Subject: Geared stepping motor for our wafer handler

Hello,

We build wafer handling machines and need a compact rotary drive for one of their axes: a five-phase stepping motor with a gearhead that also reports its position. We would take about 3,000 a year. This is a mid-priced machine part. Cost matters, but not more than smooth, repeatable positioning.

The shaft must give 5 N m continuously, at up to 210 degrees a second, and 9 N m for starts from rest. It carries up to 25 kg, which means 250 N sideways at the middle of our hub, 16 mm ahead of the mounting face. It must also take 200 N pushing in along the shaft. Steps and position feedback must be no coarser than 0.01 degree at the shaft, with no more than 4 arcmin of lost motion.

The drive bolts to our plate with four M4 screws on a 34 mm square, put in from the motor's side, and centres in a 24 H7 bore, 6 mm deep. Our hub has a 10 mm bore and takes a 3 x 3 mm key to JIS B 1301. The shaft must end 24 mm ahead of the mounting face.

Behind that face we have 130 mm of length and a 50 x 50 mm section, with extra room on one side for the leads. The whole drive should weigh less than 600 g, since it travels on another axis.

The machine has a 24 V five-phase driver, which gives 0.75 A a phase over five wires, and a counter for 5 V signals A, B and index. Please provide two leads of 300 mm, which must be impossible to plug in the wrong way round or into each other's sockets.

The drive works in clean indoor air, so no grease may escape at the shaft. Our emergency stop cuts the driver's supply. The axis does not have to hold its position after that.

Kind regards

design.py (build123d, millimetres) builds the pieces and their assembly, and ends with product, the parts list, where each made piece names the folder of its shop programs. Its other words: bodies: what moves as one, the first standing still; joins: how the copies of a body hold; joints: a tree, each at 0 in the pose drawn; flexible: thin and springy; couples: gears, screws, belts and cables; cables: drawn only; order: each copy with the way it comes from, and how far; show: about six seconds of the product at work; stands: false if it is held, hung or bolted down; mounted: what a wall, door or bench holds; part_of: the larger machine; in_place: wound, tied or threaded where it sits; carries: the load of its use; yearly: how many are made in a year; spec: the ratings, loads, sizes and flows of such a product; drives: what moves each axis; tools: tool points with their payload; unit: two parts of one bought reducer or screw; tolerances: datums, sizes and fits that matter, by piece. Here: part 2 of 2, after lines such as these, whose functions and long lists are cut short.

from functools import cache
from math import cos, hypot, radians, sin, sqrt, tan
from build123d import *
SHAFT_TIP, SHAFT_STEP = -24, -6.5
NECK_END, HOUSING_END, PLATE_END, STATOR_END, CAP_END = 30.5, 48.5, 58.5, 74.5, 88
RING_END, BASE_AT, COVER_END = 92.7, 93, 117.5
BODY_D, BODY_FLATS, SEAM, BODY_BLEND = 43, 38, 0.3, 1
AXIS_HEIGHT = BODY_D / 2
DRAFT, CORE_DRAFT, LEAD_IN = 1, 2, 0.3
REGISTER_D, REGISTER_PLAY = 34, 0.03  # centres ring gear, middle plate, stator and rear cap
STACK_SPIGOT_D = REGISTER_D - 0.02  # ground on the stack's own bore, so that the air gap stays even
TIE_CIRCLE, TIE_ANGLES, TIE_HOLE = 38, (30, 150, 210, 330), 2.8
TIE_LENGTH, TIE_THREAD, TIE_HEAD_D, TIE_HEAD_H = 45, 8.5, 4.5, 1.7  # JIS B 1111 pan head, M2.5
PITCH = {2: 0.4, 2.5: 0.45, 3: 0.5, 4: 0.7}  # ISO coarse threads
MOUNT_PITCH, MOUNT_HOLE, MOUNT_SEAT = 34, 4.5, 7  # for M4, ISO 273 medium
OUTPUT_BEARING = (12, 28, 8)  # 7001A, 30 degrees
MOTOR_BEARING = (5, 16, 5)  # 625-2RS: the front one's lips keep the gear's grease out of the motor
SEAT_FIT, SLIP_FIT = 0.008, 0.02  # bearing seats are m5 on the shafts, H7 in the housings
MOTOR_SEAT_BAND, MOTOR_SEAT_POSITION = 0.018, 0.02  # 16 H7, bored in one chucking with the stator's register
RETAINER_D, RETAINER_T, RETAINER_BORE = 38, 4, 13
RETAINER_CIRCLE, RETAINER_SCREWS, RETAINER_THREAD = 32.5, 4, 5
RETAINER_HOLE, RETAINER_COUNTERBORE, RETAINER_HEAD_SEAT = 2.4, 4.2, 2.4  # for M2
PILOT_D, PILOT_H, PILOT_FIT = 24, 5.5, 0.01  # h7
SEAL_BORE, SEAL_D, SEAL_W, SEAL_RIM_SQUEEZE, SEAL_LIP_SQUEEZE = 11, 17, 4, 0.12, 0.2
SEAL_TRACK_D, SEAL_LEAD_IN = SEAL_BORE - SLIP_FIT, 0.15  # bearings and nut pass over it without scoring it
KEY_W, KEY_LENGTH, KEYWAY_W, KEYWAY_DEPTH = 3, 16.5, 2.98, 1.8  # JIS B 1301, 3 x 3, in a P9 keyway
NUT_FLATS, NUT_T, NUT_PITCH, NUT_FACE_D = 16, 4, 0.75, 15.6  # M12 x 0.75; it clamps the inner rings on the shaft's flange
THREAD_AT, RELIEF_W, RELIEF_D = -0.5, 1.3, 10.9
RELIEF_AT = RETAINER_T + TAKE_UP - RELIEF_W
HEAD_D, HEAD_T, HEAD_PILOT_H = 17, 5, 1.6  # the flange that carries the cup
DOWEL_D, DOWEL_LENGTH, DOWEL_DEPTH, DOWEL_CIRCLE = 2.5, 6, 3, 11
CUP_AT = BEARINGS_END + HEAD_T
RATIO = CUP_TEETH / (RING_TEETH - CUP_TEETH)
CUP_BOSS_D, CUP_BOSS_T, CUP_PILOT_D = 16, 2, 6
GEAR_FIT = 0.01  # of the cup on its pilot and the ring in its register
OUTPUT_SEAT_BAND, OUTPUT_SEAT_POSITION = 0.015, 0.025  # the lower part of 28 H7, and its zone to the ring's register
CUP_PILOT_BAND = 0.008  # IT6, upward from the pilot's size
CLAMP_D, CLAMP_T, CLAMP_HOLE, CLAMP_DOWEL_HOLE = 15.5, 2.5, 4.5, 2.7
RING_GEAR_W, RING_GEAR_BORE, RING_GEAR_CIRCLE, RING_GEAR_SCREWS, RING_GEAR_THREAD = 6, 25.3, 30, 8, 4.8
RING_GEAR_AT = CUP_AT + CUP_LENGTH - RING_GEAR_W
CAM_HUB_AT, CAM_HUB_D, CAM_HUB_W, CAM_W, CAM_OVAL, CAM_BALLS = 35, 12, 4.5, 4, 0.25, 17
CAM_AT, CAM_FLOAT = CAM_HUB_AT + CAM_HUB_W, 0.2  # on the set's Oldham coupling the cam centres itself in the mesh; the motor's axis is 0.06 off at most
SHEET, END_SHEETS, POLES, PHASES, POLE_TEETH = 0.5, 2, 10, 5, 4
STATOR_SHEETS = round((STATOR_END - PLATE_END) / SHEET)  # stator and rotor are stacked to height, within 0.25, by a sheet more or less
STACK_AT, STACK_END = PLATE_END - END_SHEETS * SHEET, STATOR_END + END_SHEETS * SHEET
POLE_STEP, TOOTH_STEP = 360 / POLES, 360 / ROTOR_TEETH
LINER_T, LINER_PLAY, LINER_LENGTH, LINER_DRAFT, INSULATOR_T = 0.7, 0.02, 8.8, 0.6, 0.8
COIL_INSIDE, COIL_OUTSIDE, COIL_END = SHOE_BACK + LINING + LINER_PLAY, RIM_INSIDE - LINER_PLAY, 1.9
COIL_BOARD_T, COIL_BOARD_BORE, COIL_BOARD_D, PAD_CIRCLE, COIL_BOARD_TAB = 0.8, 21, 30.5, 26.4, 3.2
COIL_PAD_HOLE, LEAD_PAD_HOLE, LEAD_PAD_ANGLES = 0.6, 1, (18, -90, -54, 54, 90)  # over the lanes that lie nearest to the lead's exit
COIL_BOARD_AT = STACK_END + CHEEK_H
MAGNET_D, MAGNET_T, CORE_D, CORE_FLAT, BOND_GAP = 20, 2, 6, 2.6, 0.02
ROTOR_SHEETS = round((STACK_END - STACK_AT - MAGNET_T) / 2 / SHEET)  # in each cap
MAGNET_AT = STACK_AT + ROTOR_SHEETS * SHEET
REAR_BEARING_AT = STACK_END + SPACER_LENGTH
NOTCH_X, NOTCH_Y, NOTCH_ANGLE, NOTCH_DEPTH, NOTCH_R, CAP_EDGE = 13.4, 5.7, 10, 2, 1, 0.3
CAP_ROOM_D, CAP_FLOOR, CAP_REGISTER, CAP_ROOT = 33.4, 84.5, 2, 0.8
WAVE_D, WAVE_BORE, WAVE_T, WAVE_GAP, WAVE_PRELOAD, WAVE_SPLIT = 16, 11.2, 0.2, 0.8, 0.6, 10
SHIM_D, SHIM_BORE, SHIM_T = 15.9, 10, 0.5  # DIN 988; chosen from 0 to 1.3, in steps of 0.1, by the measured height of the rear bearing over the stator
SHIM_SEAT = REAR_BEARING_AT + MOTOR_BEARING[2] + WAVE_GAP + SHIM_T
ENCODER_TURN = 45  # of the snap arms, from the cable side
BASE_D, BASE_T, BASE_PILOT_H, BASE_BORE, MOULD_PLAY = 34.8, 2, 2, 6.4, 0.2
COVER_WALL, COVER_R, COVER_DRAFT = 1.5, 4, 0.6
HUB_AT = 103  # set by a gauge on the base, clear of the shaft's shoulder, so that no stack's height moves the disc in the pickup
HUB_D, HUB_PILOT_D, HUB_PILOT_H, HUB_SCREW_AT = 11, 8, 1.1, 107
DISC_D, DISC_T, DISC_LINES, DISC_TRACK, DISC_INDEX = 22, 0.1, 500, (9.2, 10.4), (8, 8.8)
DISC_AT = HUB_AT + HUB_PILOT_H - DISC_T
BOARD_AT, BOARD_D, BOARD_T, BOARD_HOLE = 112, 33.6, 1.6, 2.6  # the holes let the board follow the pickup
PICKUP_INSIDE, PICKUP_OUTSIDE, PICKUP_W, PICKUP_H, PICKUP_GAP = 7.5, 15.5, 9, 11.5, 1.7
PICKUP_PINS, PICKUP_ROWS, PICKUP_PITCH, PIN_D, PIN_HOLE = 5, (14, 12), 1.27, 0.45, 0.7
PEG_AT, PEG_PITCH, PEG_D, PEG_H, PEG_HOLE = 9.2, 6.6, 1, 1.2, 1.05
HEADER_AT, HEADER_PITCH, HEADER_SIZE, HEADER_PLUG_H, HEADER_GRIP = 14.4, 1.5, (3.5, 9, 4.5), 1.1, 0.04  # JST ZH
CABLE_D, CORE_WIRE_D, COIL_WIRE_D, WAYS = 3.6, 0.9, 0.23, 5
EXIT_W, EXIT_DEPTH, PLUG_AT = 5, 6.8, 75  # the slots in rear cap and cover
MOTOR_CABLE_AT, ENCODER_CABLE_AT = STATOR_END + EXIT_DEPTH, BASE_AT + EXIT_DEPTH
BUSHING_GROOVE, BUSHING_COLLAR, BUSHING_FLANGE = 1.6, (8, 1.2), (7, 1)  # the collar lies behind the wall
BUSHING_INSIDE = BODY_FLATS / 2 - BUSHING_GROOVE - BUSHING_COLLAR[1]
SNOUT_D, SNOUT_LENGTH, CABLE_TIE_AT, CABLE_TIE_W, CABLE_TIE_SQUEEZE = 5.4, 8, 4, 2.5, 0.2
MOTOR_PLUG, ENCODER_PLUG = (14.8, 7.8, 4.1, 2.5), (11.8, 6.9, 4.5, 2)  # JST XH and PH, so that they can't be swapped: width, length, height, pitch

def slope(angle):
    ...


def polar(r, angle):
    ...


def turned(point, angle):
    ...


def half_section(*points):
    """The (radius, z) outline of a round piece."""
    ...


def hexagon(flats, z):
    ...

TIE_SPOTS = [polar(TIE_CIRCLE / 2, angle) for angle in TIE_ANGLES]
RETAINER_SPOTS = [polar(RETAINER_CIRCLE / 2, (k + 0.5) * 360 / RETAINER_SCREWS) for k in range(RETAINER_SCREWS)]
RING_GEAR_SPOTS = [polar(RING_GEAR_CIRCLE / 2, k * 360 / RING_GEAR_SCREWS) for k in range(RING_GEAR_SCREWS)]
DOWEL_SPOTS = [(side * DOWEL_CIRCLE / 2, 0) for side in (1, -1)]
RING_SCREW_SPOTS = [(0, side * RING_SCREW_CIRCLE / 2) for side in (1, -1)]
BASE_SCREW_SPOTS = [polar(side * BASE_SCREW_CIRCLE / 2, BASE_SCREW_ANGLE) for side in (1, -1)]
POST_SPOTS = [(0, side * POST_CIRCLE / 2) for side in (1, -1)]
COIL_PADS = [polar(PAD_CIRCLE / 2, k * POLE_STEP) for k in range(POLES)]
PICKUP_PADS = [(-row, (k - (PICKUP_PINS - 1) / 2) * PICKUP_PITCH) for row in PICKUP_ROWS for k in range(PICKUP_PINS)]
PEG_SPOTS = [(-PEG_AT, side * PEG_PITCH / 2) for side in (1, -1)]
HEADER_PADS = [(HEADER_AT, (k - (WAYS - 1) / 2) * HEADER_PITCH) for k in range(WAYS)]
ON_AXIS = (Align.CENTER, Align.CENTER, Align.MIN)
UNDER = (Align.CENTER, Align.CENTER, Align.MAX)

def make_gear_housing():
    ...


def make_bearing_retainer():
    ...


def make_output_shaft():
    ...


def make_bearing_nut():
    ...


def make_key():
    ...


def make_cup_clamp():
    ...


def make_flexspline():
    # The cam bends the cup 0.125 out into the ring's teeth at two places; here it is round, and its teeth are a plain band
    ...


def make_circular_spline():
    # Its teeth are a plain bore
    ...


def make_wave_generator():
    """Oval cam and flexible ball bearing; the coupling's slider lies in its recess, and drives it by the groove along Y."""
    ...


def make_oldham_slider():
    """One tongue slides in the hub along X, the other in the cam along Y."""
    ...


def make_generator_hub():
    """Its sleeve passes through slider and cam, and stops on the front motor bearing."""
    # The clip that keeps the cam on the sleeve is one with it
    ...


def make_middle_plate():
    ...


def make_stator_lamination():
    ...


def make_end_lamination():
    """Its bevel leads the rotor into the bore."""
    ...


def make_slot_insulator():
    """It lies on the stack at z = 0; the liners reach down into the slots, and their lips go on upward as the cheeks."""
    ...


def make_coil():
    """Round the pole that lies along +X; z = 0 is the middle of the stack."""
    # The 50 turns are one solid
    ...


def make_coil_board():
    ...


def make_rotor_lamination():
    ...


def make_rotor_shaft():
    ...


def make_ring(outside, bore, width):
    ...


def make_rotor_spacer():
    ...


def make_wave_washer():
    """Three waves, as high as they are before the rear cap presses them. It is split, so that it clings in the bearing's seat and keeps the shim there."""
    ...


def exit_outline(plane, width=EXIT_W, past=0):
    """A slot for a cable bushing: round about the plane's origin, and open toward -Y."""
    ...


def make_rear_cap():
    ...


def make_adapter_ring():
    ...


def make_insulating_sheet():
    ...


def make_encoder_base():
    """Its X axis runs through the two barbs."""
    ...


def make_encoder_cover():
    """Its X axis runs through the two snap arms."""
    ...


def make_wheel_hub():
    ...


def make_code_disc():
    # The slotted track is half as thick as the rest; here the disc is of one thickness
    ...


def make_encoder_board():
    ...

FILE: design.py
def make_photo_interrupter():
    """It hangs under the board, on two pegs: the emitter in the far jaw, reticle and three pairs of cells in the near one."""
    with BuildPart() as module:
        with Locations((-(PICKUP_INSIDE + PICKUP_OUTSIDE) / 2, 0)):
            Box(PICKUP_OUTSIDE - PICKUP_INSIDE, PICKUP_W, PICKUP_H, align=UNDER)
        chamfer(module.edges().filter_by(Axis.Z), 0.6)
        with Locations((0, 0, DISC_AT + DISC_T / 2 - BOARD_AT)):
            Box(DISC_D + PICKUP_GAP, 2 * PICKUP_W, PICKUP_GAP, mode=Mode.SUBTRACT)
        with Locations(*PICKUP_PADS):
            Cylinder(PIN_D / 2, BOARD_T + 0.8, align=ON_AXIS)
        with Locations(*PEG_SPOTS):
            Cylinder(PEG_D / 2, PEG_H, align=ON_AXIS)
    return module.part


def make_encoder_header():
    depth, width, height = HEADER_SIZE
    with BuildPart() as header:
        with Locations((HEADER_AT, 0)):
            Box(depth, width, height, align=UNDER)
        with Locations((HEADER_AT, 0, -1)):
            Box(depth - 1, width - 1, height, align=UNDER, mode=Mode.SUBTRACT)
            with Locations((depth / 2, 0)):
                Box(2, 1, height, align=UNDER, mode=Mode.SUBTRACT)
        with Locations(*HEADER_PADS):
            Cylinder(PIN_D / 2, BOARD_T + 0.8, align=ON_AXIS)
    return header.part


def make_encoder_header_plug():
    depth, width, height = HEADER_SIZE
    with BuildPart() as plug:
        with Locations((HEADER_AT, 0, -1)):
            Box(depth - 1 + HEADER_GRIP, width - 1 + HEADER_GRIP, height - 1, align=UNDER)
            with Locations((depth / 2 - 0.5, 0)):
                Box(1, 0.9, height - 1, align=UNDER)
        with Locations((HEADER_AT, 0, -height)):
            Box(depth, width, HEADER_PLUG_H, align=UNDER)
        with Locations(*[(x, y, -height - HEADER_PLUG_H) for x, y in HEADER_PADS]):
            Cylinder(CORE_WIRE_D / 2 + 0.05, 2, align=ON_AXIS, mode=Mode.SUBTRACT)
    return plug.part


def make_cable_bushing():
    """Z is the cable's way out, and z = 0 the outside of the wall; the leg, toward -Y, shuts the slot."""
    (collar, collar_t), (flange, flange_t), bore = BUSHING_COLLAR, BUSHING_FLANGE, CABLE_D / 2
    inner, lean = -BUSHING_GROOVE - collar_t, slope(COVER_DRAFT)
    with BuildPart() as bushing:
        extrude(exit_outline(Plane.XY), -BUSHING_GROOVE)
        extrude(exit_outline(Plane.XY, flange), flange_t)
        with Locations((0, 0, inner)):
            Cylinder(collar / 2, collar_t, align=ON_AXIS)
        Cylinder(SNOUT_D / 2, SNOUT_LENGTH, align=ON_AXIS)
        revolve(half_section((0, inner), (bore + (SNOUT_LENGTH - inner) * lean, inner), (bore, SNOUT_LENGTH), (0, SNOUT_LENGTH)), Axis.Z, mode=Mode.SUBTRACT)
    return bushing.part


# ---------------------------------------------------------------- standard parts

def bearing_races(size):
    """Radius of the ball path, of the inner ring's shoulder, and of a ball."""
    bore, outside, _ = size
    return (bore + outside) / 4, bore / 2 + 0.16 * (outside - bore), 0.12 * (outside - bore)


def make_inner_ring(size):
    bore, _, width = size
    path, shoulder, ball = bearing_races(size)
    with BuildPart() as ring:
        add(make_ring(2 * shoulder, bore, width))
        chamfer(ring.edges().filter_by(GeomType.CIRCLE).group_by(SortBy.RADIUS)[0], LEAD_IN)
        with Locations((0, 0, width / 2)):
            Torus(path, ball + 0.02, mode=Mode.SUBTRACT)
    return ring.part


def make_sealed_outer_ring(size):
    """With both seals, whose lips run on the inner ring."""
    # The caged balls are one ring
    _, outside, width = size
    path, shoulder, ball = bearing_races(size)
    rim, land, lip, inset, seal = outside / 2, 2 * path - shoulder, shoulder, 0.2, 0.5
    with BuildPart() as ring:
        revolve(half_section(
            (land, 0), (rim - LEAD_IN, 0), (rim, LEAD_IN), (rim, width - LEAD_IN), (rim - LEAD_IN, width), (land, width), (land, width - inset), (lip, width - inset),
            (lip, width - inset - seal), (land, width - inset - seal), (land, inset + seal), (lip, inset + seal), (lip, inset), (land, inset)), Axis.Z)
        with Locations((0, 0, width / 2)):
            Torus(path, ball)
    return ring.part


def make_angular_outer_ring(size):
    """Open; its back, with the high shoulder, is at z = 0."""
    # The caged balls are one ring
    _, outside, width = size
    path, shoulder, ball = bearing_races(size)
    rim, land, low = outside / 2, 2 * path - shoulder, path + 0.9 * ball
    with BuildPart() as ring:
        revolve(half_section(
            (land, 0), (rim - LEAD_IN, 0), (rim, LEAD_IN), (rim, width - LEAD_IN), (rim - LEAD_IN, width), (low, width), (low, width / 2), (land, width / 2)), Axis.Z)
        with Locations((0, 0, width / 2)):
            Torus(path, ball)
    return ring.part


def make_lip_seal():
    """As sold: larger than its seat, and smaller than the shaft."""
    lip, rim = SEAL_TRACK_D / 2 - SEAL_LIP_SQUEEZE, SEAL_D / 2 + SEAL_RIM_SQUEEZE
    with BuildPart() as seal:
        revolve(half_section(
            (lip + 0.5, 0), (rim, 0), (rim, SEAL_W - LEAD_IN), (rim - LEAD_IN, SEAL_W), (rim - 0.9, SEAL_W), (rim - 0.9, 0.9), (lip + 1.2, 0.9),
            (lip + 0.9, SEAL_W - 0.4), (lip + 0.3, SEAL_W - 0.4), (lip, SEAL_W - 0.8), (lip, SEAL_W - 1.1)), Axis.Z)
    return seal.part


def shank(d, length):
    return (0, -length), (0.38 * d, -length), (d / 2, 0.12 * d - length)


@cache
def make_cap_screw(d, length):
    head, key = {2: (3.8, 1.5), 2.5: (4.5, 2), 4: (7, 3)}[d]
    with BuildPart() as screw:
        revolve(half_section(*shank(d, length), (d / 2, 0), (head / 2, 0), (head / 2, 0.9 * d), (head / 2 - 0.1 * d, d), (0, d)), Axis.Z)
        extrude(hexagon(key, d), -0.55 * d, mode=Mode.SUBTRACT)
    return screw.part


@cache
def make_pan_screw(d, length, head, height, point=0):
    tip = ((0, -length), (0.2, -length), (d / 2, point - length)) if point else shank(d, length)
    with BuildPart() as screw:
        revolve(half_section(*tip, (d / 2, 0), (head / 2, 0), (head / 2, height), (0, height)), Axis.Z)
        fillet(screw.edges().sort_by(Axis.Z)[-1], 0.55 * height)
        with BuildSketch(Plane.XY.offset(height)):
            Rectangle(0.55 * head, 0.12 * head)
            Rectangle(0.12 * head, 0.55 * head)
        extrude(amount=-0.65 * height, mode=Mode.SUBTRACT)
    return screw.part


def make_countersunk_screw(d, length, head, key):
    with BuildPart() as screw:
        revolve(half_section(*shank(d, length), (d / 2, (d - head) / 2), (head / 2, 0), (0, 0)), Axis.Z)
        extrude(hexagon(key, 0), -1.1, mode=Mode.SUBTRACT)
    return screw.part


def make_set_screw(d, length, key):
    with BuildPart() as screw:
        revolve(half_section(*shank(d, length), (d / 2, 0), (0, 0)), Axis.Z)
        extrude(hexagon(key, 0), -1.2, mode=Mode.SUBTRACT)
    return screw.part


def make_dowel():
    with BuildPart() as dowel:
        Cylinder(DOWEL_D / 2, DOWEL_LENGTH, align=ON_AXIS)
        chamfer(dowel.edges().filter_by(GeomType.CIRCLE), 0.25)
    return dowel.part


def make_cable_tie():
    with BuildPart() as tie:
        Cylinder(SNOUT_D / 2 + 0.9, CABLE_TIE_W, align=ON_AXIS)
        with Locations((0, SNOUT_D / 2 + 1.5, CABLE_TIE_W / 2)):
            Box(4, 3, CABLE_TIE_W + 1.5)
        Hole(SNOUT_D / 2 - CABLE_TIE_SQUEEZE)
    return tie.part


def make_cable_plug(size):
    """It lies on the floor, the wires entering at y = 0; two ribs key it."""
    width, length, height, pitch = size
    lying = (Align.CENTER, Align.MIN, Align.MIN)
    with BuildPart() as plug:
        Box(width - 1.2, length, height, align=lying)
        Box(width, 1, height + 1.6, align=lying)
        with GridLocations((WAYS - 1) * pitch, 0, 2, 1):
            Box(0.9, length - 1, height + 0.7, align=lying)
        with Locations((0, 0, height / 2)):
            with GridLocations(pitch, 0, WAYS, 1):
                Box(pitch - 0.6, 4, 2.6, mode=Mode.SUBTRACT)
                Box(0.9, 2 * length, 0.9, mode=Mode.SUBTRACT)
    return plug.part


# ---------------------------------------------------------------- assembly

MOTOR_AXIS = Location(Plane((0, 0, AXIS_HEIGHT), x_dir=(0, 1, 0), z_dir=(1, 0, 0)))
OVER = Rot(Y=180)
UPRIGHT = Rot(X=-90)
SIDEWAYS = Rot(Y=90) * Rot(Z=90)
ROTOR_TURN = -45  # the hub's set screw faces the gap beside a post


def at(station, spot=(0, 0), turn=0):
    return MOTOR_AXIS * Pos(*spot, station) * Rot(Z=turn)


def on_rotor(station, spot=(0, 0)):
    return at(station, turned(spot, ROTOR_TURN), ROTOR_TURN)


if __name__ == "__main__":
    output_inner, output_outer = make_inner_ring(OUTPUT_BEARING), make_angular_outer_ring(OUTPUT_BEARING)
    motor_inner, motor_outer = make_inner_ring(MOTOR_BEARING), make_sealed_outer_ring(MOTOR_BEARING)
    stator_sheet, end_sheet, rotor_sheet = make_stator_lamination(), make_end_lamination(), make_rotor_lamination()
    insulator, coil, dowel, set_screw = make_slot_insulator(), make_coil(), make_dowel(), make_set_screw(3, 4, 1.5)
    ring_screw = make_countersunk_screw(2.5, 8, 5.6, 1.5)
    bushing, cable_tie = make_cable_bushing(), make_cable_tie()
    output_seats, motor_seats = (RETAINER_T, RETAINER_T + OUTPUT_BEARING[2]), (HOUSING_END, REAR_BEARING_AT)
    end_sheets = [start + k * SHEET for start in (STACK_AT, STATOR_END) for k in range(END_SHEETS)]
    exits = (MOTOR_CABLE_AT, ENCODER_CABLE_AT)
    assembly = Compound(children=[
        at(0) * make_gear_housing(),  # Gear housing-1
        at(0) * make_bearing_retainer(),  # Bearing retainer-1
        *[at(RETAINER_HEAD_SEAT, spot) * OVER * make_cap_screw(2, 6) for spot in RETAINER_SPOTS],  # Retainer screw
        at(-PILOT_H) * make_lip_seal(),  # Lip seal-1
        at(0) * make_output_shaft(),  # Output shaft-1
        at(0) * make_key(),  # Key-1
        *[at(station) * output_inner for station in output_seats],  # Output bearing inner
        *[at(output_seats[1]) * way * output_outer for way in (OVER, Rot())],  # Output bearing outer
        at(RETAINER_T - NUT_T) * make_bearing_nut(),  # Bearing nut-1
        *[at(CUP_AT - DOWEL_DEPTH, spot) * dowel for spot in DOWEL_SPOTS],  # Dowel
        at(CUP_AT) * make_flexspline(),  # Flexspline-1
        at(CUP_AT + CUP_BOSS_T) * make_cup_clamp(),  # Cup clamp-1
        at(CUP_AT + CUP_BOSS_T + CLAMP_T) * make_cap_screw(4, 12),  # Cup screw-1
        at(RING_GEAR_AT) * make_circular_spline(),  # Circular spline-1
        *[at(RING_GEAR_AT + RING_GEAR_W, spot) * make_cap_screw(2, 10) for spot in RING_GEAR_SPOTS],  # Ring gear screw
        on_rotor(CAM_AT) * make_wave_generator(),  # Wave generator-1
        on_rotor(CAM_AT) * make_oldham_slider(),  # Oldham slider-1
        on_rotor(CAM_HUB_AT) * make_generator_hub(),  # Generator hub-1
        on_rotor(CAM_HUB_AT + CAM_HUB_W / 2, (0, CAM_HUB_D / 2)) * UPRIGHT * set_screw,  # Set screw-1
        at(HOUSING_END) * make_middle_plate(),  # Middle plate-1
        *[at(station) * motor_inner for station in motor_seats],  # Motor bearing inner
        *[at(station) * motor_outer for station in motor_seats],  # Motor bearing outer
        on_rotor(CAM_HUB_AT) * make_rotor_shaft(),  # Rotor shaft-1
        *[on_rotor(STACK_AT + k * SHEET) * rotor_sheet for k in range(ROTOR_SHEETS)],  # Rotor lamination
        on_rotor(MAGNET_AT) * make_ring(MAGNET_D, CORE_D + 0.1, MAGNET_T),  # Rotor magnet-1
        *[on_rotor(MAGNET_AT + MAGNET_T + (k + 1) * SHEET) * OVER * rotor_sheet for k in range(ROTOR_SHEETS)],  # Rotor lamination
        on_rotor(STACK_END) * make_rotor_spacer(),  # Rotor spacer-1
        *[at(PLATE_END + k * SHEET) * stator_sheet for k in range(STATOR_SHEETS)],  # Stator lamination
        *[at(station) * end_sheet for station in end_sheets],  # End lamination
        at(STACK_AT) * OVER * insulator,  # Slot insulator-1
        at(STACK_END) * insulator,  # Slot insulator-2
        *[at((STACK_AT + STACK_END) / 2, turn=k * POLE_STEP) * coil for k in range(POLES)],  # Coil
        at(COIL_BOARD_AT) * make_coil_board(),  # Coil board-1
        at(SHIM_SEAT - SHIM_T - WAVE_GAP - WAVE_PRELOAD / 2) * make_wave_washer(),  # Wave washer-1
        at(SHIM_SEAT - SHIM_T) * make_ring(SHIM_D, SHIM_BORE, SHIM_T),  # Shim-1
        at(STATOR_END) * make_rear_cap(),  # Rear cap-1
        *[at(CAP_END - NOTCH_DEPTH, spot) * make_pan_screw(2.5, TIE_LENGTH, TIE_HEAD_D, TIE_HEAD_H) for spot in TIE_SPOTS],  # Tie screw
        at(CAP_END) * make_adapter_ring(),  # Adapter ring-1
        *[at(RING_END - 0.05, spot) * ring_screw for spot in RING_SCREW_SPOTS],  # Adapter screw
        at(RING_END) * make_insulating_sheet(),  # Insulating sheet-1
        at(BASE_AT, turn=ENCODER_TURN) * make_encoder_base(),  # Encoder base-1
        *[at(BASE_AT + BASE_T, spot) * make_pan_screw(2.5, 6, 5, 2.1) for spot in BASE_SCREW_SPOTS],  # Base screw
        on_rotor(HUB_AT) * make_wheel_hub(),  # Wheel hub-1
        on_rotor(DISC_AT) * make_code_disc(),  # Code disc-1
        on_rotor(HUB_SCREW_AT, (0, HUB_D / 2)) * UPRIGHT * set_screw,  # Set screw-2
        at(BOARD_AT) * make_encoder_board(),  # Encoder board-1
        at(BOARD_AT) * make_photo_interrupter(),  # Photo interrupter-1
        at(BOARD_AT) * make_encoder_header(),  # Encoder header-1
        at(BOARD_AT) * make_encoder_header_plug(),  # Encoder header plug-1
        *[at(BOARD_AT + BOARD_T, spot) * make_pan_screw(2.2, 8, 4.2, 1.8, 1.8) for spot in POST_SPOTS],  # Board screw
        at(BASE_AT, turn=ENCODER_TURN) * make_encoder_cover(),  # Encoder cover-1
        *[at(station, (BODY_FLATS / 2, 0)) * SIDEWAYS * bushing for station in exits],  # Cable bushing
        *[at(station, (BODY_FLATS / 2 + CABLE_TIE_AT, 0)) * SIDEWAYS * cable_tie for station in exits],  # Cable tie
        Pos(MOTOR_CABLE_AT, PLUG_AT, 0) * make_cable_plug(MOTOR_PLUG),  # Motor plug-1
        Pos(ENCODER_CABLE_AT, PLUG_AT, 0) * make_cable_plug(ENCODER_PLUG),  # Encoder plug-1
    ])


# ---------------------------------------------------------------- cables

def point(station, spot):
    return [station, spot[0], AXIS_HEIGHT + spot[1]]


def round_the_axis(station, radius, start, end):
    """Points of a wire that lies in an arc about the axis."""
    steps, way = max(1, round(abs(end - start) / 30)), 1 if end > start else -1
    angles = [start + (end - start) * k / steps for k in range(steps + 1)]
    return [["frame", point(station, polar(radius, a)), [0, *polar(1, a + 90 * way)]] for a in angles]


FRONT, REAR, OUTWARD, INWARD, UP = [-1, 0, 0], [1, 0, 0], [0, 1, 0], [0, -1, 0], [0, 0, 1]
MOTOR_COLOURS, ENCODER_COLOURS = ("blue", "red", "orange", "green", "black"), ("red", "black", "green", "white", "yellow")
JACKET_END, BEND = PLUG_AT - 12, 3.4 * CORE_WIRE_D


def jacket(station, plug):
    return {"d": CABLE_D, "finish": "black rubber", "through": [
        ["frame", point(station, (BUSHING_INSIDE + 1, 0)), OUTWARD], ["frame", point(station, (BODY_FLATS / 2 + SNOUT_LENGTH, 0)), OUTWARD],
        ["frame", [station, JACKET_END, plug[2] / 2], OUTWARD]]}


def plug_core(station, plug, way, colour):
    side, height, pitch = way - (WAYS - 1) / 2, plug[2] / 2, plug[3]
    return {"d": CORE_WIRE_D, "finish": f"{colour} plastic", "through": [
        ["frame", [station + side * 0.6, JACKET_END, height], OUTWARD], ["frame", [station + side * pitch, PLUG_AT + 1.5, height], OUTWARD]]}


def motor_core(way):
    """From the bushing down into its pad; those to the farther pads lie in an arc above the board, one over the other."""
    angle, radius, top = LEAD_PAD_ANGLES[way], PAD_CIRCLE / 2, COIL_BOARD_AT + COIL_BOARD_T
    side, rank = (1 if angle > 0 else -1), int(abs(angle) // POLE_STEP)
    level = top + BEND + max(rank - 1, 0) * CORE_WIRE_D
    height, offset = ((0.9, 0), (0, 0.95), (0.9, 0.95))[rank]  # its place in the jacket
    start = point(MOTOR_CABLE_AT + height, (BUSHING_INSIDE + 1.5, side * offset))
    arc = round_the_axis(level, radius - 0.6, side * 24, angle - side * 15) if rank else [["frame", point(level, polar(radius + 1.5, 0.4 * angle)), [0, *polar(1, side * 130)]]]
    return {"d": CORE_WIRE_D, "finish": f"{MOTOR_COLOURS[way]} plastic", "through": [["frame", start, INWARD], *arc, ["frame", point(top, polar(radius, angle)), FRONT]]}


def encoder_core(way):
    x, y = HEADER_PADS[way]
    return {"d": CORE_WIRE_D, "finish": f"{ENCODER_COLOURS[way]} plastic", "through": [
        ["frame", point(ENCODER_CABLE_AT, (BUSHING_INSIDE + 1.5, y * 0.35)), INWARD],
        ["frame", point(ENCODER_CABLE_AT + 3.8, (x, y * 0.65)), [1, 0, y * 0.08]],
        ["frame", point(BOARD_AT - HEADER_SIZE[2] - HEADER_PLUG_H + 1, (x, y)), REAR]]}


def coil_end(pole):
    return {"d": COIL_WIRE_D, "finish": "copper", "through": [
        ["frame", point(STACK_END + INSULATOR_T + COIL_END, COIL_PADS[pole]), REAR], ["frame", point(COIL_BOARD_AT + COIL_BOARD_T, COIL_PADS[pole]), REAR]]}


def coil_link(phase):
    """The wire runs on from a coil to the opposite one, inside the front insulator's rim."""
    start, face, radius = 2 * phase * POLE_STEP, STACK_AT - INSULATOR_T - COIL_END, COIL_INSIDE + 0.4 + 0.3 * phase
    return {"d": COIL_WIRE_D, "finish": "copper", "through": [
        ["frame", point(face, polar(radius, start)), [-1, *polar(1, start + 90)]], *round_the_axis(face - 0.6, radius, start + 10, start + 170),
        ["frame", point(face, polar(radius, start + 180)), [1, *polar(1, start + 270)]]]}


# ---------------------------------------------------------------- product

def copies(name, count):
    return [f"{name}-{k + 1}" for k in range(count)]


def put(names, way, travel):
    return {"put": names.split(" + ") if isinstance(names, str) else names, "from": way, "travel": travel}


def bearing(name, number):
    return f"{name} bearing inner-{number} + {name} bearing outer-{number}"

def end_housing_fits(register_at, seat_at):
    """The register that takes the stator's spigot, and the seat of the rotor's bearing."""
    return {"features": [
        {"at": [0, REGISTER_D / 2, register_at], "size": "JS7"},
        {"at": [0, (MOTOR_BEARING[1] + SEAT_FIT) / 2, seat_at], "size": [-SEAT_FIT, MOTOR_SEAT_BAND - SEAT_FIT], "position": MOTOR_SEAT_POSITION}]}


STRAIN_WAVE = "strain wave gear set with Oldham coupling, size 10, 100:1, 5 N m, greased"
ANGULAR_PAIR = "angular contact ball bearing 7001A, 12 x 28 x 8, matched back to back for 200 N of preload, greased"
SEALED_BEARING = "ball bearing 625-2RS, 5 x 16 x 5, with contact seals"
ROTOR_LAMINATIONS, END_LAMINATIONS = copies("Rotor lamination", 2 * ROTOR_SHEETS), copies("End lamination", 2 * END_SHEETS)
ROTOR_STACK = [*ROTOR_LAMINATIONS[:ROTOR_SHEETS], "Rotor magnet-1", *ROTOR_LAMINATIONS[ROTOR_SHEETS:]]
STATOR_STACK = [*END_LAMINATIONS[:END_SHEETS], *copies("Stator lamination", STATOR_SHEETS), *END_LAMINATIONS[END_SHEETS:]]
GENERATOR = ["Generator hub-1", "Oldham slider-1", "Wave generator-1"]
COILS, SET_SCREW_WAY = copies("Coil", POLES), [0, *polar(1, 90 + ROTOR_TURN)]
PAINT, STEEL = "#242428 paint", "steel"

product = {
    "name": "Five-phase stepping motor with strain wave gear and encoder",
    "yearly": 3000,
    "pieces": {
        "Gear housing": {"folder": "gear_housing", "material": "aluminium A380", "finish": PAINT},
        "Bearing retainer": {"folder": "bearing_retainer", "material": "aluminium 6061-T6", "finish": "aluminium"},
        "Output shaft": {"folder": "output_shaft", "material": "alloy steel 42CrMo4", "finish": STEEL, "threads": [
            {"male": True, "d": OUTPUT_BEARING[0], "pitch": NUT_PITCH, "from": [0, 0, THREAD_AT], "to": [0, 0, RELIEF_AT]}]},
        "Bearing nut": {"folder": "bearing_nut", "material": "free-cutting steel 11SMnPb30", "finish": "blackened steel", "threads": [
            {"male": False, "d": OUTPUT_BEARING[0], "pitch": NUT_PITCH, "from": [0, 0, 0], "to": [0, 0, NUT_T]}]},
        "Cup clamp": {"folder": "cup_clamp", "material": "free-cutting steel 11SMnPb30", "finish": "blackened steel"},
        "Middle plate": {"folder": "middle_plate", "material": "aluminium A380", "finish": PAINT},
        "Stator lamination": {"folder": "stator_lamination", "material": "electrical steel M400-50A", "finish": PAINT},  # only the stack's outside is painted
        "End lamination": {"folder": "end_lamination", "material": "electrical steel M400-50A", "finish": STEEL},
        "Slot insulator": {"folder": "slot_insulator", "material": "PA6", "finish": "#d8c48e plastic"},
        "Coil board": {"folder": "coil_board", "material": "FR4", "finish": "green plastic"},
        "Rotor shaft": {"folder": "rotor_shaft", "material": "stainless steel 303", "finish": "stainless steel"},
        "Rotor lamination": {"folder": "rotor_lamination", "material": "electrical steel M400-50A", "finish": STEEL},
        "Rotor spacer": {"folder": "rotor_spacer", "material": "brass C360", "finish": "brass"},
        "Rear cap": {"folder": "rear_cap", "material": "aluminium A380", "finish": PAINT},
        "Adapter ring": {"folder": "adapter_ring", "material": "aluminium 6061-T6", "finish": "aluminium"},
        "Insulating sheet": {"folder": "insulating_sheet", "material": "PET", "finish": "#1c2c9c plastic"},
        "Encoder base": {"folder": "encoder_base", "material": "PC", "finish": "black plastic"},
        "Wheel hub": {"folder": "wheel_hub", "material": "aluminium 6061-T6", "finish": "aluminium"},
        "Encoder board": {"folder": "encoder_board", "material": "FR4", "finish": "green plastic"},
        "Encoder cover": {"folder": "encoder_cover", "material": "ABS", "finish": "black plastic"},
        "Cable bushing": {"folder": "cable_bushing", "material": "TPE", "finish": "black rubber"},
        "Flexspline": {"bought": STRAIN_WAVE, "material": "steel", "finish": STEEL, "grams": 6},
        "Circular spline": {"bought": STRAIN_WAVE, "material": "steel", "finish": STEEL, "grams": 17},
        "Wave generator": {"bought": STRAIN_WAVE, "material": "steel", "finish": STEEL, "grams": 9},
        "Oldham slider": {"bought": STRAIN_WAVE, "material": "steel", "finish": STEEL, "grams": 0.8},
        "Generator hub": {"bought": STRAIN_WAVE, "material": "steel", "finish": STEEL, "grams": 5.2, "threads": [
            {"male": False, "d": 3, "pitch": PITCH[3], "from": [0, CAM_HUB_D / 2, CAM_HUB_W / 2], "to": [0, MOTOR_BEARING[0] / 2, CAM_HUB_W / 2]}]},
        "Output bearing inner": {"bought": ANGULAR_PAIR, "material": "bearing steel 100Cr6", "finish": STEEL, "grams": 6},
        "Output bearing outer": {"bought": ANGULAR_PAIR, "material": "bearing steel 100Cr6", "finish": STEEL, "grams": 18},
        "Motor bearing inner": {"bought": SEALED_BEARING, "material": "bearing steel 100Cr6", "finish": STEEL, "grams": 1.2},
        "Motor bearing outer": {"bought": SEALED_BEARING, "material": "bearing steel 100Cr6", "finish": STEEL, "grams": 3.8},
        "Lip seal": {"bought": "shaft seal 11 x 17 x 4, NBR", "material": "rubber NBR", "finish": "black rubber", "grams": 1},
        "Key": {"bought": "parallel key JIS B 1301 3 x 3 x 16.5, one end round", "material": "steel", "finish": STEEL, "grams": 1.1},
        "Shim": {"bought": "shim ring DIN 988 10 x 16 x 0.5", "material": "steel", "finish": STEEL, "grams": 0.4},
        "Wave washer": {"bought": "split wave spring washer for a 16 mm bore, 0.2 thick, 28 N at 0.8", "material": "spring steel", "finish": "blackened steel", "grams": 0.1, "flexible": True},
        "Rotor magnet": {"bought": "ring magnet NdFeB N35SH 20 x 6.1 x 2, axially oriented, not yet magnetised", "material": "steel", "finish": "nickel", "grams": 4.3},
        "Coil": {"bought": "enamelled copper wire 0.23 mm, stepper motor winding of 50 turns, 1.1 ohm, 0.75 A", "material": "copper", "finish": "copper", "grams": 1},
        "Code disc": {"bought": "etched code disc, 22 mm, 500 lines and index", "material": "stainless steel 304", "finish": "stainless steel", "grams": 0.3},
        "Photo interrupter": {"bought": "optical encoder module, 3 push-pull channels, 500 lines, 5 V 20 mA", "material": "PC", "finish": "black plastic", "grams": 1.2},
        "Encoder header": {"bought": "JST B5B-ZR header, 1 A", "material": "PA6", "finish": "white plastic", "grams": 0.2},
        "Encoder header plug": {"bought": "JST ZHR-5 plug, 1 A", "material": "PA6", "finish": "white plastic", "grams": 0.1},
        "Motor plug": {"bought": "JST XHP-5 plug, 3 A", "material": "PA6", "finish": "white plastic", "grams": 0.6},
        "Encoder plug": {"bought": "JST PHR-5 plug, 2 A", "material": "PA6", "finish": "white plastic", "grams": 0.4},
        "Cable tie": {"bought": "cable tie 2.5 mm", "material": "PA6", "finish": "white plastic", "grams": 0.1},
        "Dowel": {"bought": "ISO2338 2.5x6"},
        "Retainer screw": {"bought": "ISO4762 M2x6", "finish": "blackened steel"},
        "Cup screw": {"bought": "ISO4762 M4x12", "finish": "blackened steel"},
        "Ring gear screw": {"bought": "ISO4762 M2x10", "finish": "blackened steel"},
        "Set screw": {"bought": "ISO4026 M3x4", "finish": "blackened steel"},
        "Tie screw": {"bought": "pan head screw JIS B 1111 M2.5x45, cross recess", "material": "steel", "finish": "blackened steel", "grams": 1.7, "threads": [
            {"male": True, "d": 2.5, "pitch": PITCH[2.5], "from": [0, 0, 0], "to": [0, 0, -TIE_LENGTH]}]},
        "Adapter screw": {"bought": "ISO10642 M2.5x8"},
        "Base screw": {"bought": "ISO7045 M2.5x6"},
        "Board screw": {"bought": "TAPPING 2.2x8"},
    },
    "bodies": {
        "frame": ["Gear housing-1"],
        "output": ["Output shaft-1", "Key-1", *copies("Output bearing inner", 2), "Bearing nut-1", *copies("Dowel", 2), "Flexspline-1", "Cup clamp-1", "Cup screw-1"],
        "rotor": ["Rotor shaft-1", *ROTOR_STACK, "Rotor spacer-1", *copies("Motor bearing inner", 2), *GENERATOR, *copies("Set screw", 2), "Wheel hub-1", "Code disc-1"],
    },
    # The bearing nut and every screw in metal are locked with adhesive, the base screws with a nylon patch, which spares the PC; no join says so
    "joins": [
        ["Key-1", "Output shaft-1", "press"],  # tight between the keyway's two flanks only
        *[[name, "Output shaft-1", "press"] for name in (*copies("Output bearing inner", 2), *copies("Dowel", 2))],
        ["Lip seal-1", "Bearing retainer-1", "press"],
        *[[name, "Rotor shaft-1", "press"] for name in copies("Motor bearing inner", 2)],
        *[[name, "Rotor shaft-1", "glue"] for name in ROTOR_STACK],  # a comb holds the teeth in line while it sets
        *[[a, b, "glue"] for stack in (ROTOR_STACK, STATOR_STACK) for a, b in zip(stack, stack[1:])],  # bonding varnish
        *[[name, insulator, "tie"] for name in COILS for insulator in copies("Slot insulator", 2)],
        ["Coil board-1", "Slot insulator-2", "glue"],
        ["Code disc-1", "Wheel hub-1", "glue"],
        ["Photo interrupter-1", "Encoder board-1", "solder"],
        ["Encoder header-1", "Encoder board-1", "solder"],
        ["Encoder header plug-1", "Encoder header-1", "press"],
        ["Encoder cover-1", "Encoder base-1", "snap"],
        *[[tie, bushing, "clamp"] for tie, bushing in zip(copies("Cable tie", 2), copies("Cable bushing", 2))],
    ],
    "joints": [
        {"name": "output", "type": "hinge", "on": "frame", "moves": "output", "at": [0, 0, AXIS_HEIGHT], "axis": REAR},
        {"name": "rotor", "type": "hinge", "on": "frame", "moves": "rotor", "at": [MAGNET_AT, 0, AXIS_HEIGHT], "axis": REAR},
    ],
    "couples": [{"follows": "rotor", "drive": "output", "ratio": -RATIO, "between": ["Wave generator-1", "Flexspline-1"], "unit": True}],
    # 0.13 N m holding x 100 x 0.7 = 9 N m from rest. 5 N m and 35 r/min are the gear's two limits. As in every stepper, the torque falls with speed:
    # on 24 V the 5 N m hold to about 115 deg/s, and 2.7 N m are left at 210; a 48 V driver keeps the 5 N m up to 210.
    "drives": [{"joint": "output", "by": ["Stator lamination-8", "Rotor lamination-8"], "rated": 5, "peak": 9, "speed": 210, "brake": False}],
    "tools": [{"on": "Output shaft-1", "at": [SHAFT_TIP + KEY_LENGTH / 2, 0, AXIS_HEIGHT], "payload_kg": 25}],
    # Motor rail: the host's five-phase driver chops 24 V to 0.75 A a phase (1.5 A in a lead), through Motor plug-1 (3 A) and five AWG 26
    #   cores to the coil board, which closes the ten coils into a pentagon. The host fuses that supply, and its stop button cuts it. There is no brake.
    # Encoder rail: 5 V, 35 mA from the host's controller, through Encoder plug-1 and the header to the encoder board; it feeds the emitter
    #   and the comparator, whose A, B and index go back on the other three cores to the controller's counter.
    # Both leads are 300 long, and are drawn short
    "cables": [
        jacket(MOTOR_CABLE_AT, MOTOR_PLUG), *[motor_core(way) for way in range(WAYS)], *[plug_core(MOTOR_CABLE_AT, MOTOR_PLUG, way, colour) for way, colour in enumerate(MOTOR_COLOURS)],
        jacket(ENCODER_CABLE_AT, ENCODER_PLUG), *[encoder_core(way) for way in range(WAYS)], *[plug_core(ENCODER_CABLE_AT, ENCODER_PLUG, way, colour) for way, colour in enumerate(ENCODER_COLOURS)],
        *[coil_end(pole) for pole in range(POLES)], *[coil_link(phase) for phase in range(PHASES)],
    ],
    # Each lead is threaded through its bushing before that goes in, and cup, teeth and cam get 2 g of grease; no step says so
    "order": [
        {"put": ["Gear housing-1"]},
        {"group": "output", "steps": [
            {"put": ["Output shaft-1"]}, put(bearing("Output", 2), FRONT, 50), put(bearing("Output", 1), FRONT, 40),
            put("Bearing nut-1", FRONT, 30), put(copies("Dowel", 2), REAR, 10)]},
        put("@output", FRONT, 35),
        {"group": "retainer", "steps": [{"put": ["Bearing retainer-1"]}, put("Lip seal-1", FRONT, 10)]},
        put("@retainer", FRONT, 35), put(copies("Retainer screw", RETAINER_SCREWS), FRONT, 35), put("Key-1", UP, 10),
        # The cup is the one that was reamed with this shaft, and goes on mark to mark
        put("Flexspline-1", REAR, 30), put("Cup clamp-1", REAR, 30), put("Cup screw-1", REAR, 40),
        put("Circular spline-1", REAR, 15), put(copies("Ring gear screw", RING_GEAR_SCREWS), REAR, 20),
        {"group": "rotor", "steps": [
            {"put": ["Rotor shaft-1"]}, *[put(name, REAR, 55) for name in ROTOR_STACK], put("Rotor spacer-1", REAR, 40),
            put(bearing("Motor", 2), REAR, 35), put(bearing("Motor", 1), FRONT, 25),
            put("Middle plate-1", FRONT, 30), put(GENERATOR, FRONT, 20), put("Set screw-1", SET_SCREW_WAY, 20)]},
        put("@rotor", REAR, 20),
        {"group": "stator", "steps": [
            {"put": STATOR_STACK[:1]}, *[put(name, REAR, 5) for name in STATOR_STACK[1:]], put("Slot insulator-1", FRONT, 12), put("Slot insulator-2", REAR, 12),
            *[{"put": [name], "in_place": "wound"} for name in COILS], put("Coil board-1", REAR, 5)]},
        # The coils are varnished. The lead is soldered in, and its cores are tacked to the board with adhesive while they lie open; no step says so
        # The stator comes down two guide rods in the tie holes, over a rotor that is not yet magnetic
        put("@stator", REAR, 60), put("Cable bushing-1", REAR, 10),
        {"group": "rear cap", "steps": [{"put": ["Rear cap-1"]}, put("Shim-1", FRONT, 15), put("Wave washer-1", FRONT, 15)]},
        # The cap's open slot slides over the bushing, so the cores need no slack
        put("@rear cap", REAR, 40), put(copies("Tie screw", len(TIE_ANGLES)), REAR, 70),
        # The closed motor goes into the magnetising coil; no step says so
        put("Adapter ring-1", REAR, 30), put(copies("Adapter screw", 2), REAR, 30),
        put("Insulating sheet-1", REAR, 20), put("Encoder base-1", REAR, 25), put(copies("Base screw", 2), REAR, 30),
        {"group": "code wheel", "steps": [{"put": ["Wheel hub-1"]}, put("Code disc-1", FRONT, 5)]},
        put("@code wheel", REAR, 12), put("Set screw-2", SET_SCREW_WAY, 5),
        {"group": "board", "steps": [{"put": ["Encoder board-1"]}, put("Photo interrupter-1", FRONT, 5), put("Encoder header-1", FRONT, 5)]},
        {"put": ["@board"], "path": [[0, -4.5, 0], [15, 0, 0]]}, put(copies("Board screw", 2), REAR, 10),
        {"put": ["Encoder header plug-1"], "path": [[-4, 0, 0], [0, 10, 0]]},
        put("Cable bushing-2", OUTWARD, 10), put("Encoder cover-1", REAR, 30),
        {"put": copies("Cable tie", 2), "in_place": "tied"}, put("Motor plug-1 + Encoder plug-1", OUTWARD, 10),
    ],
    "show": [{"move": {"output": 90}, "seconds": 1}, {"move": {"output": 180}, "seconds": 1}, {"move": {"output": 360}, "seconds": 1.5}, {"move": {"output": 0}, "seconds": 3}],
    "carries": [{"on": ["Output shaft-1"], "newtons": 250}],
    "tolerances": {
        # These fits centre the cup in the ring gear
        "Gear housing": {"features": [
            {"at": [0, (OUTPUT_BEARING[1] + SEAT_FIT) / 2, RETAINER_T + OUTPUT_BEARING[2]], "size": [-SEAT_FIT, OUTPUT_SEAT_BAND - SEAT_FIT], "position": OUTPUT_SEAT_POSITION},
            {"at": [0, REGISTER_D / 2, RING_GEAR_AT + RING_GEAR_W / 2], "size": "H6"}]},
        "Output shaft": {"features": [{"at": [0, (CUP_PILOT_D - GEAR_FIT) / 2, CUP_AT + HEAD_PILOT_H / 2], "size": [0, CUP_PILOT_BAND]}]},
        # These centre the rotor in the air gap
        "Middle plate": end_housing_fits(STACK_AT - HOUSING_END, MOTOR_BEARING[2] / 2),
        "Rear cap": end_housing_fits(CAP_REGISTER / 2, REAR_BEARING_AT + MOTOR_BEARING[2] / 2 - STATOR_END),
        "End lamination": {"features": [{"at": [0, STACK_SPIGOT_D / 2, SHEET / 2], "size": "js5"}]},
    },
    "stands": False,
    "mounted": ["Gear housing-1"],
    "part_of": "wafer handling machine",
    "spec": {
        "grams": 500,
        "volts": 24,
        "mates": [["Gear housing-1", f"holes {MOUNT_PITCH}"]],
        "loads": [{"joint": "output", "newton_metres": 5}, {"on": "Output shaft-1", "newtons": 200, "way": REAR, "at": [SHAFT_TIP, 0, AXIS_HEIGHT]}],
    },
}
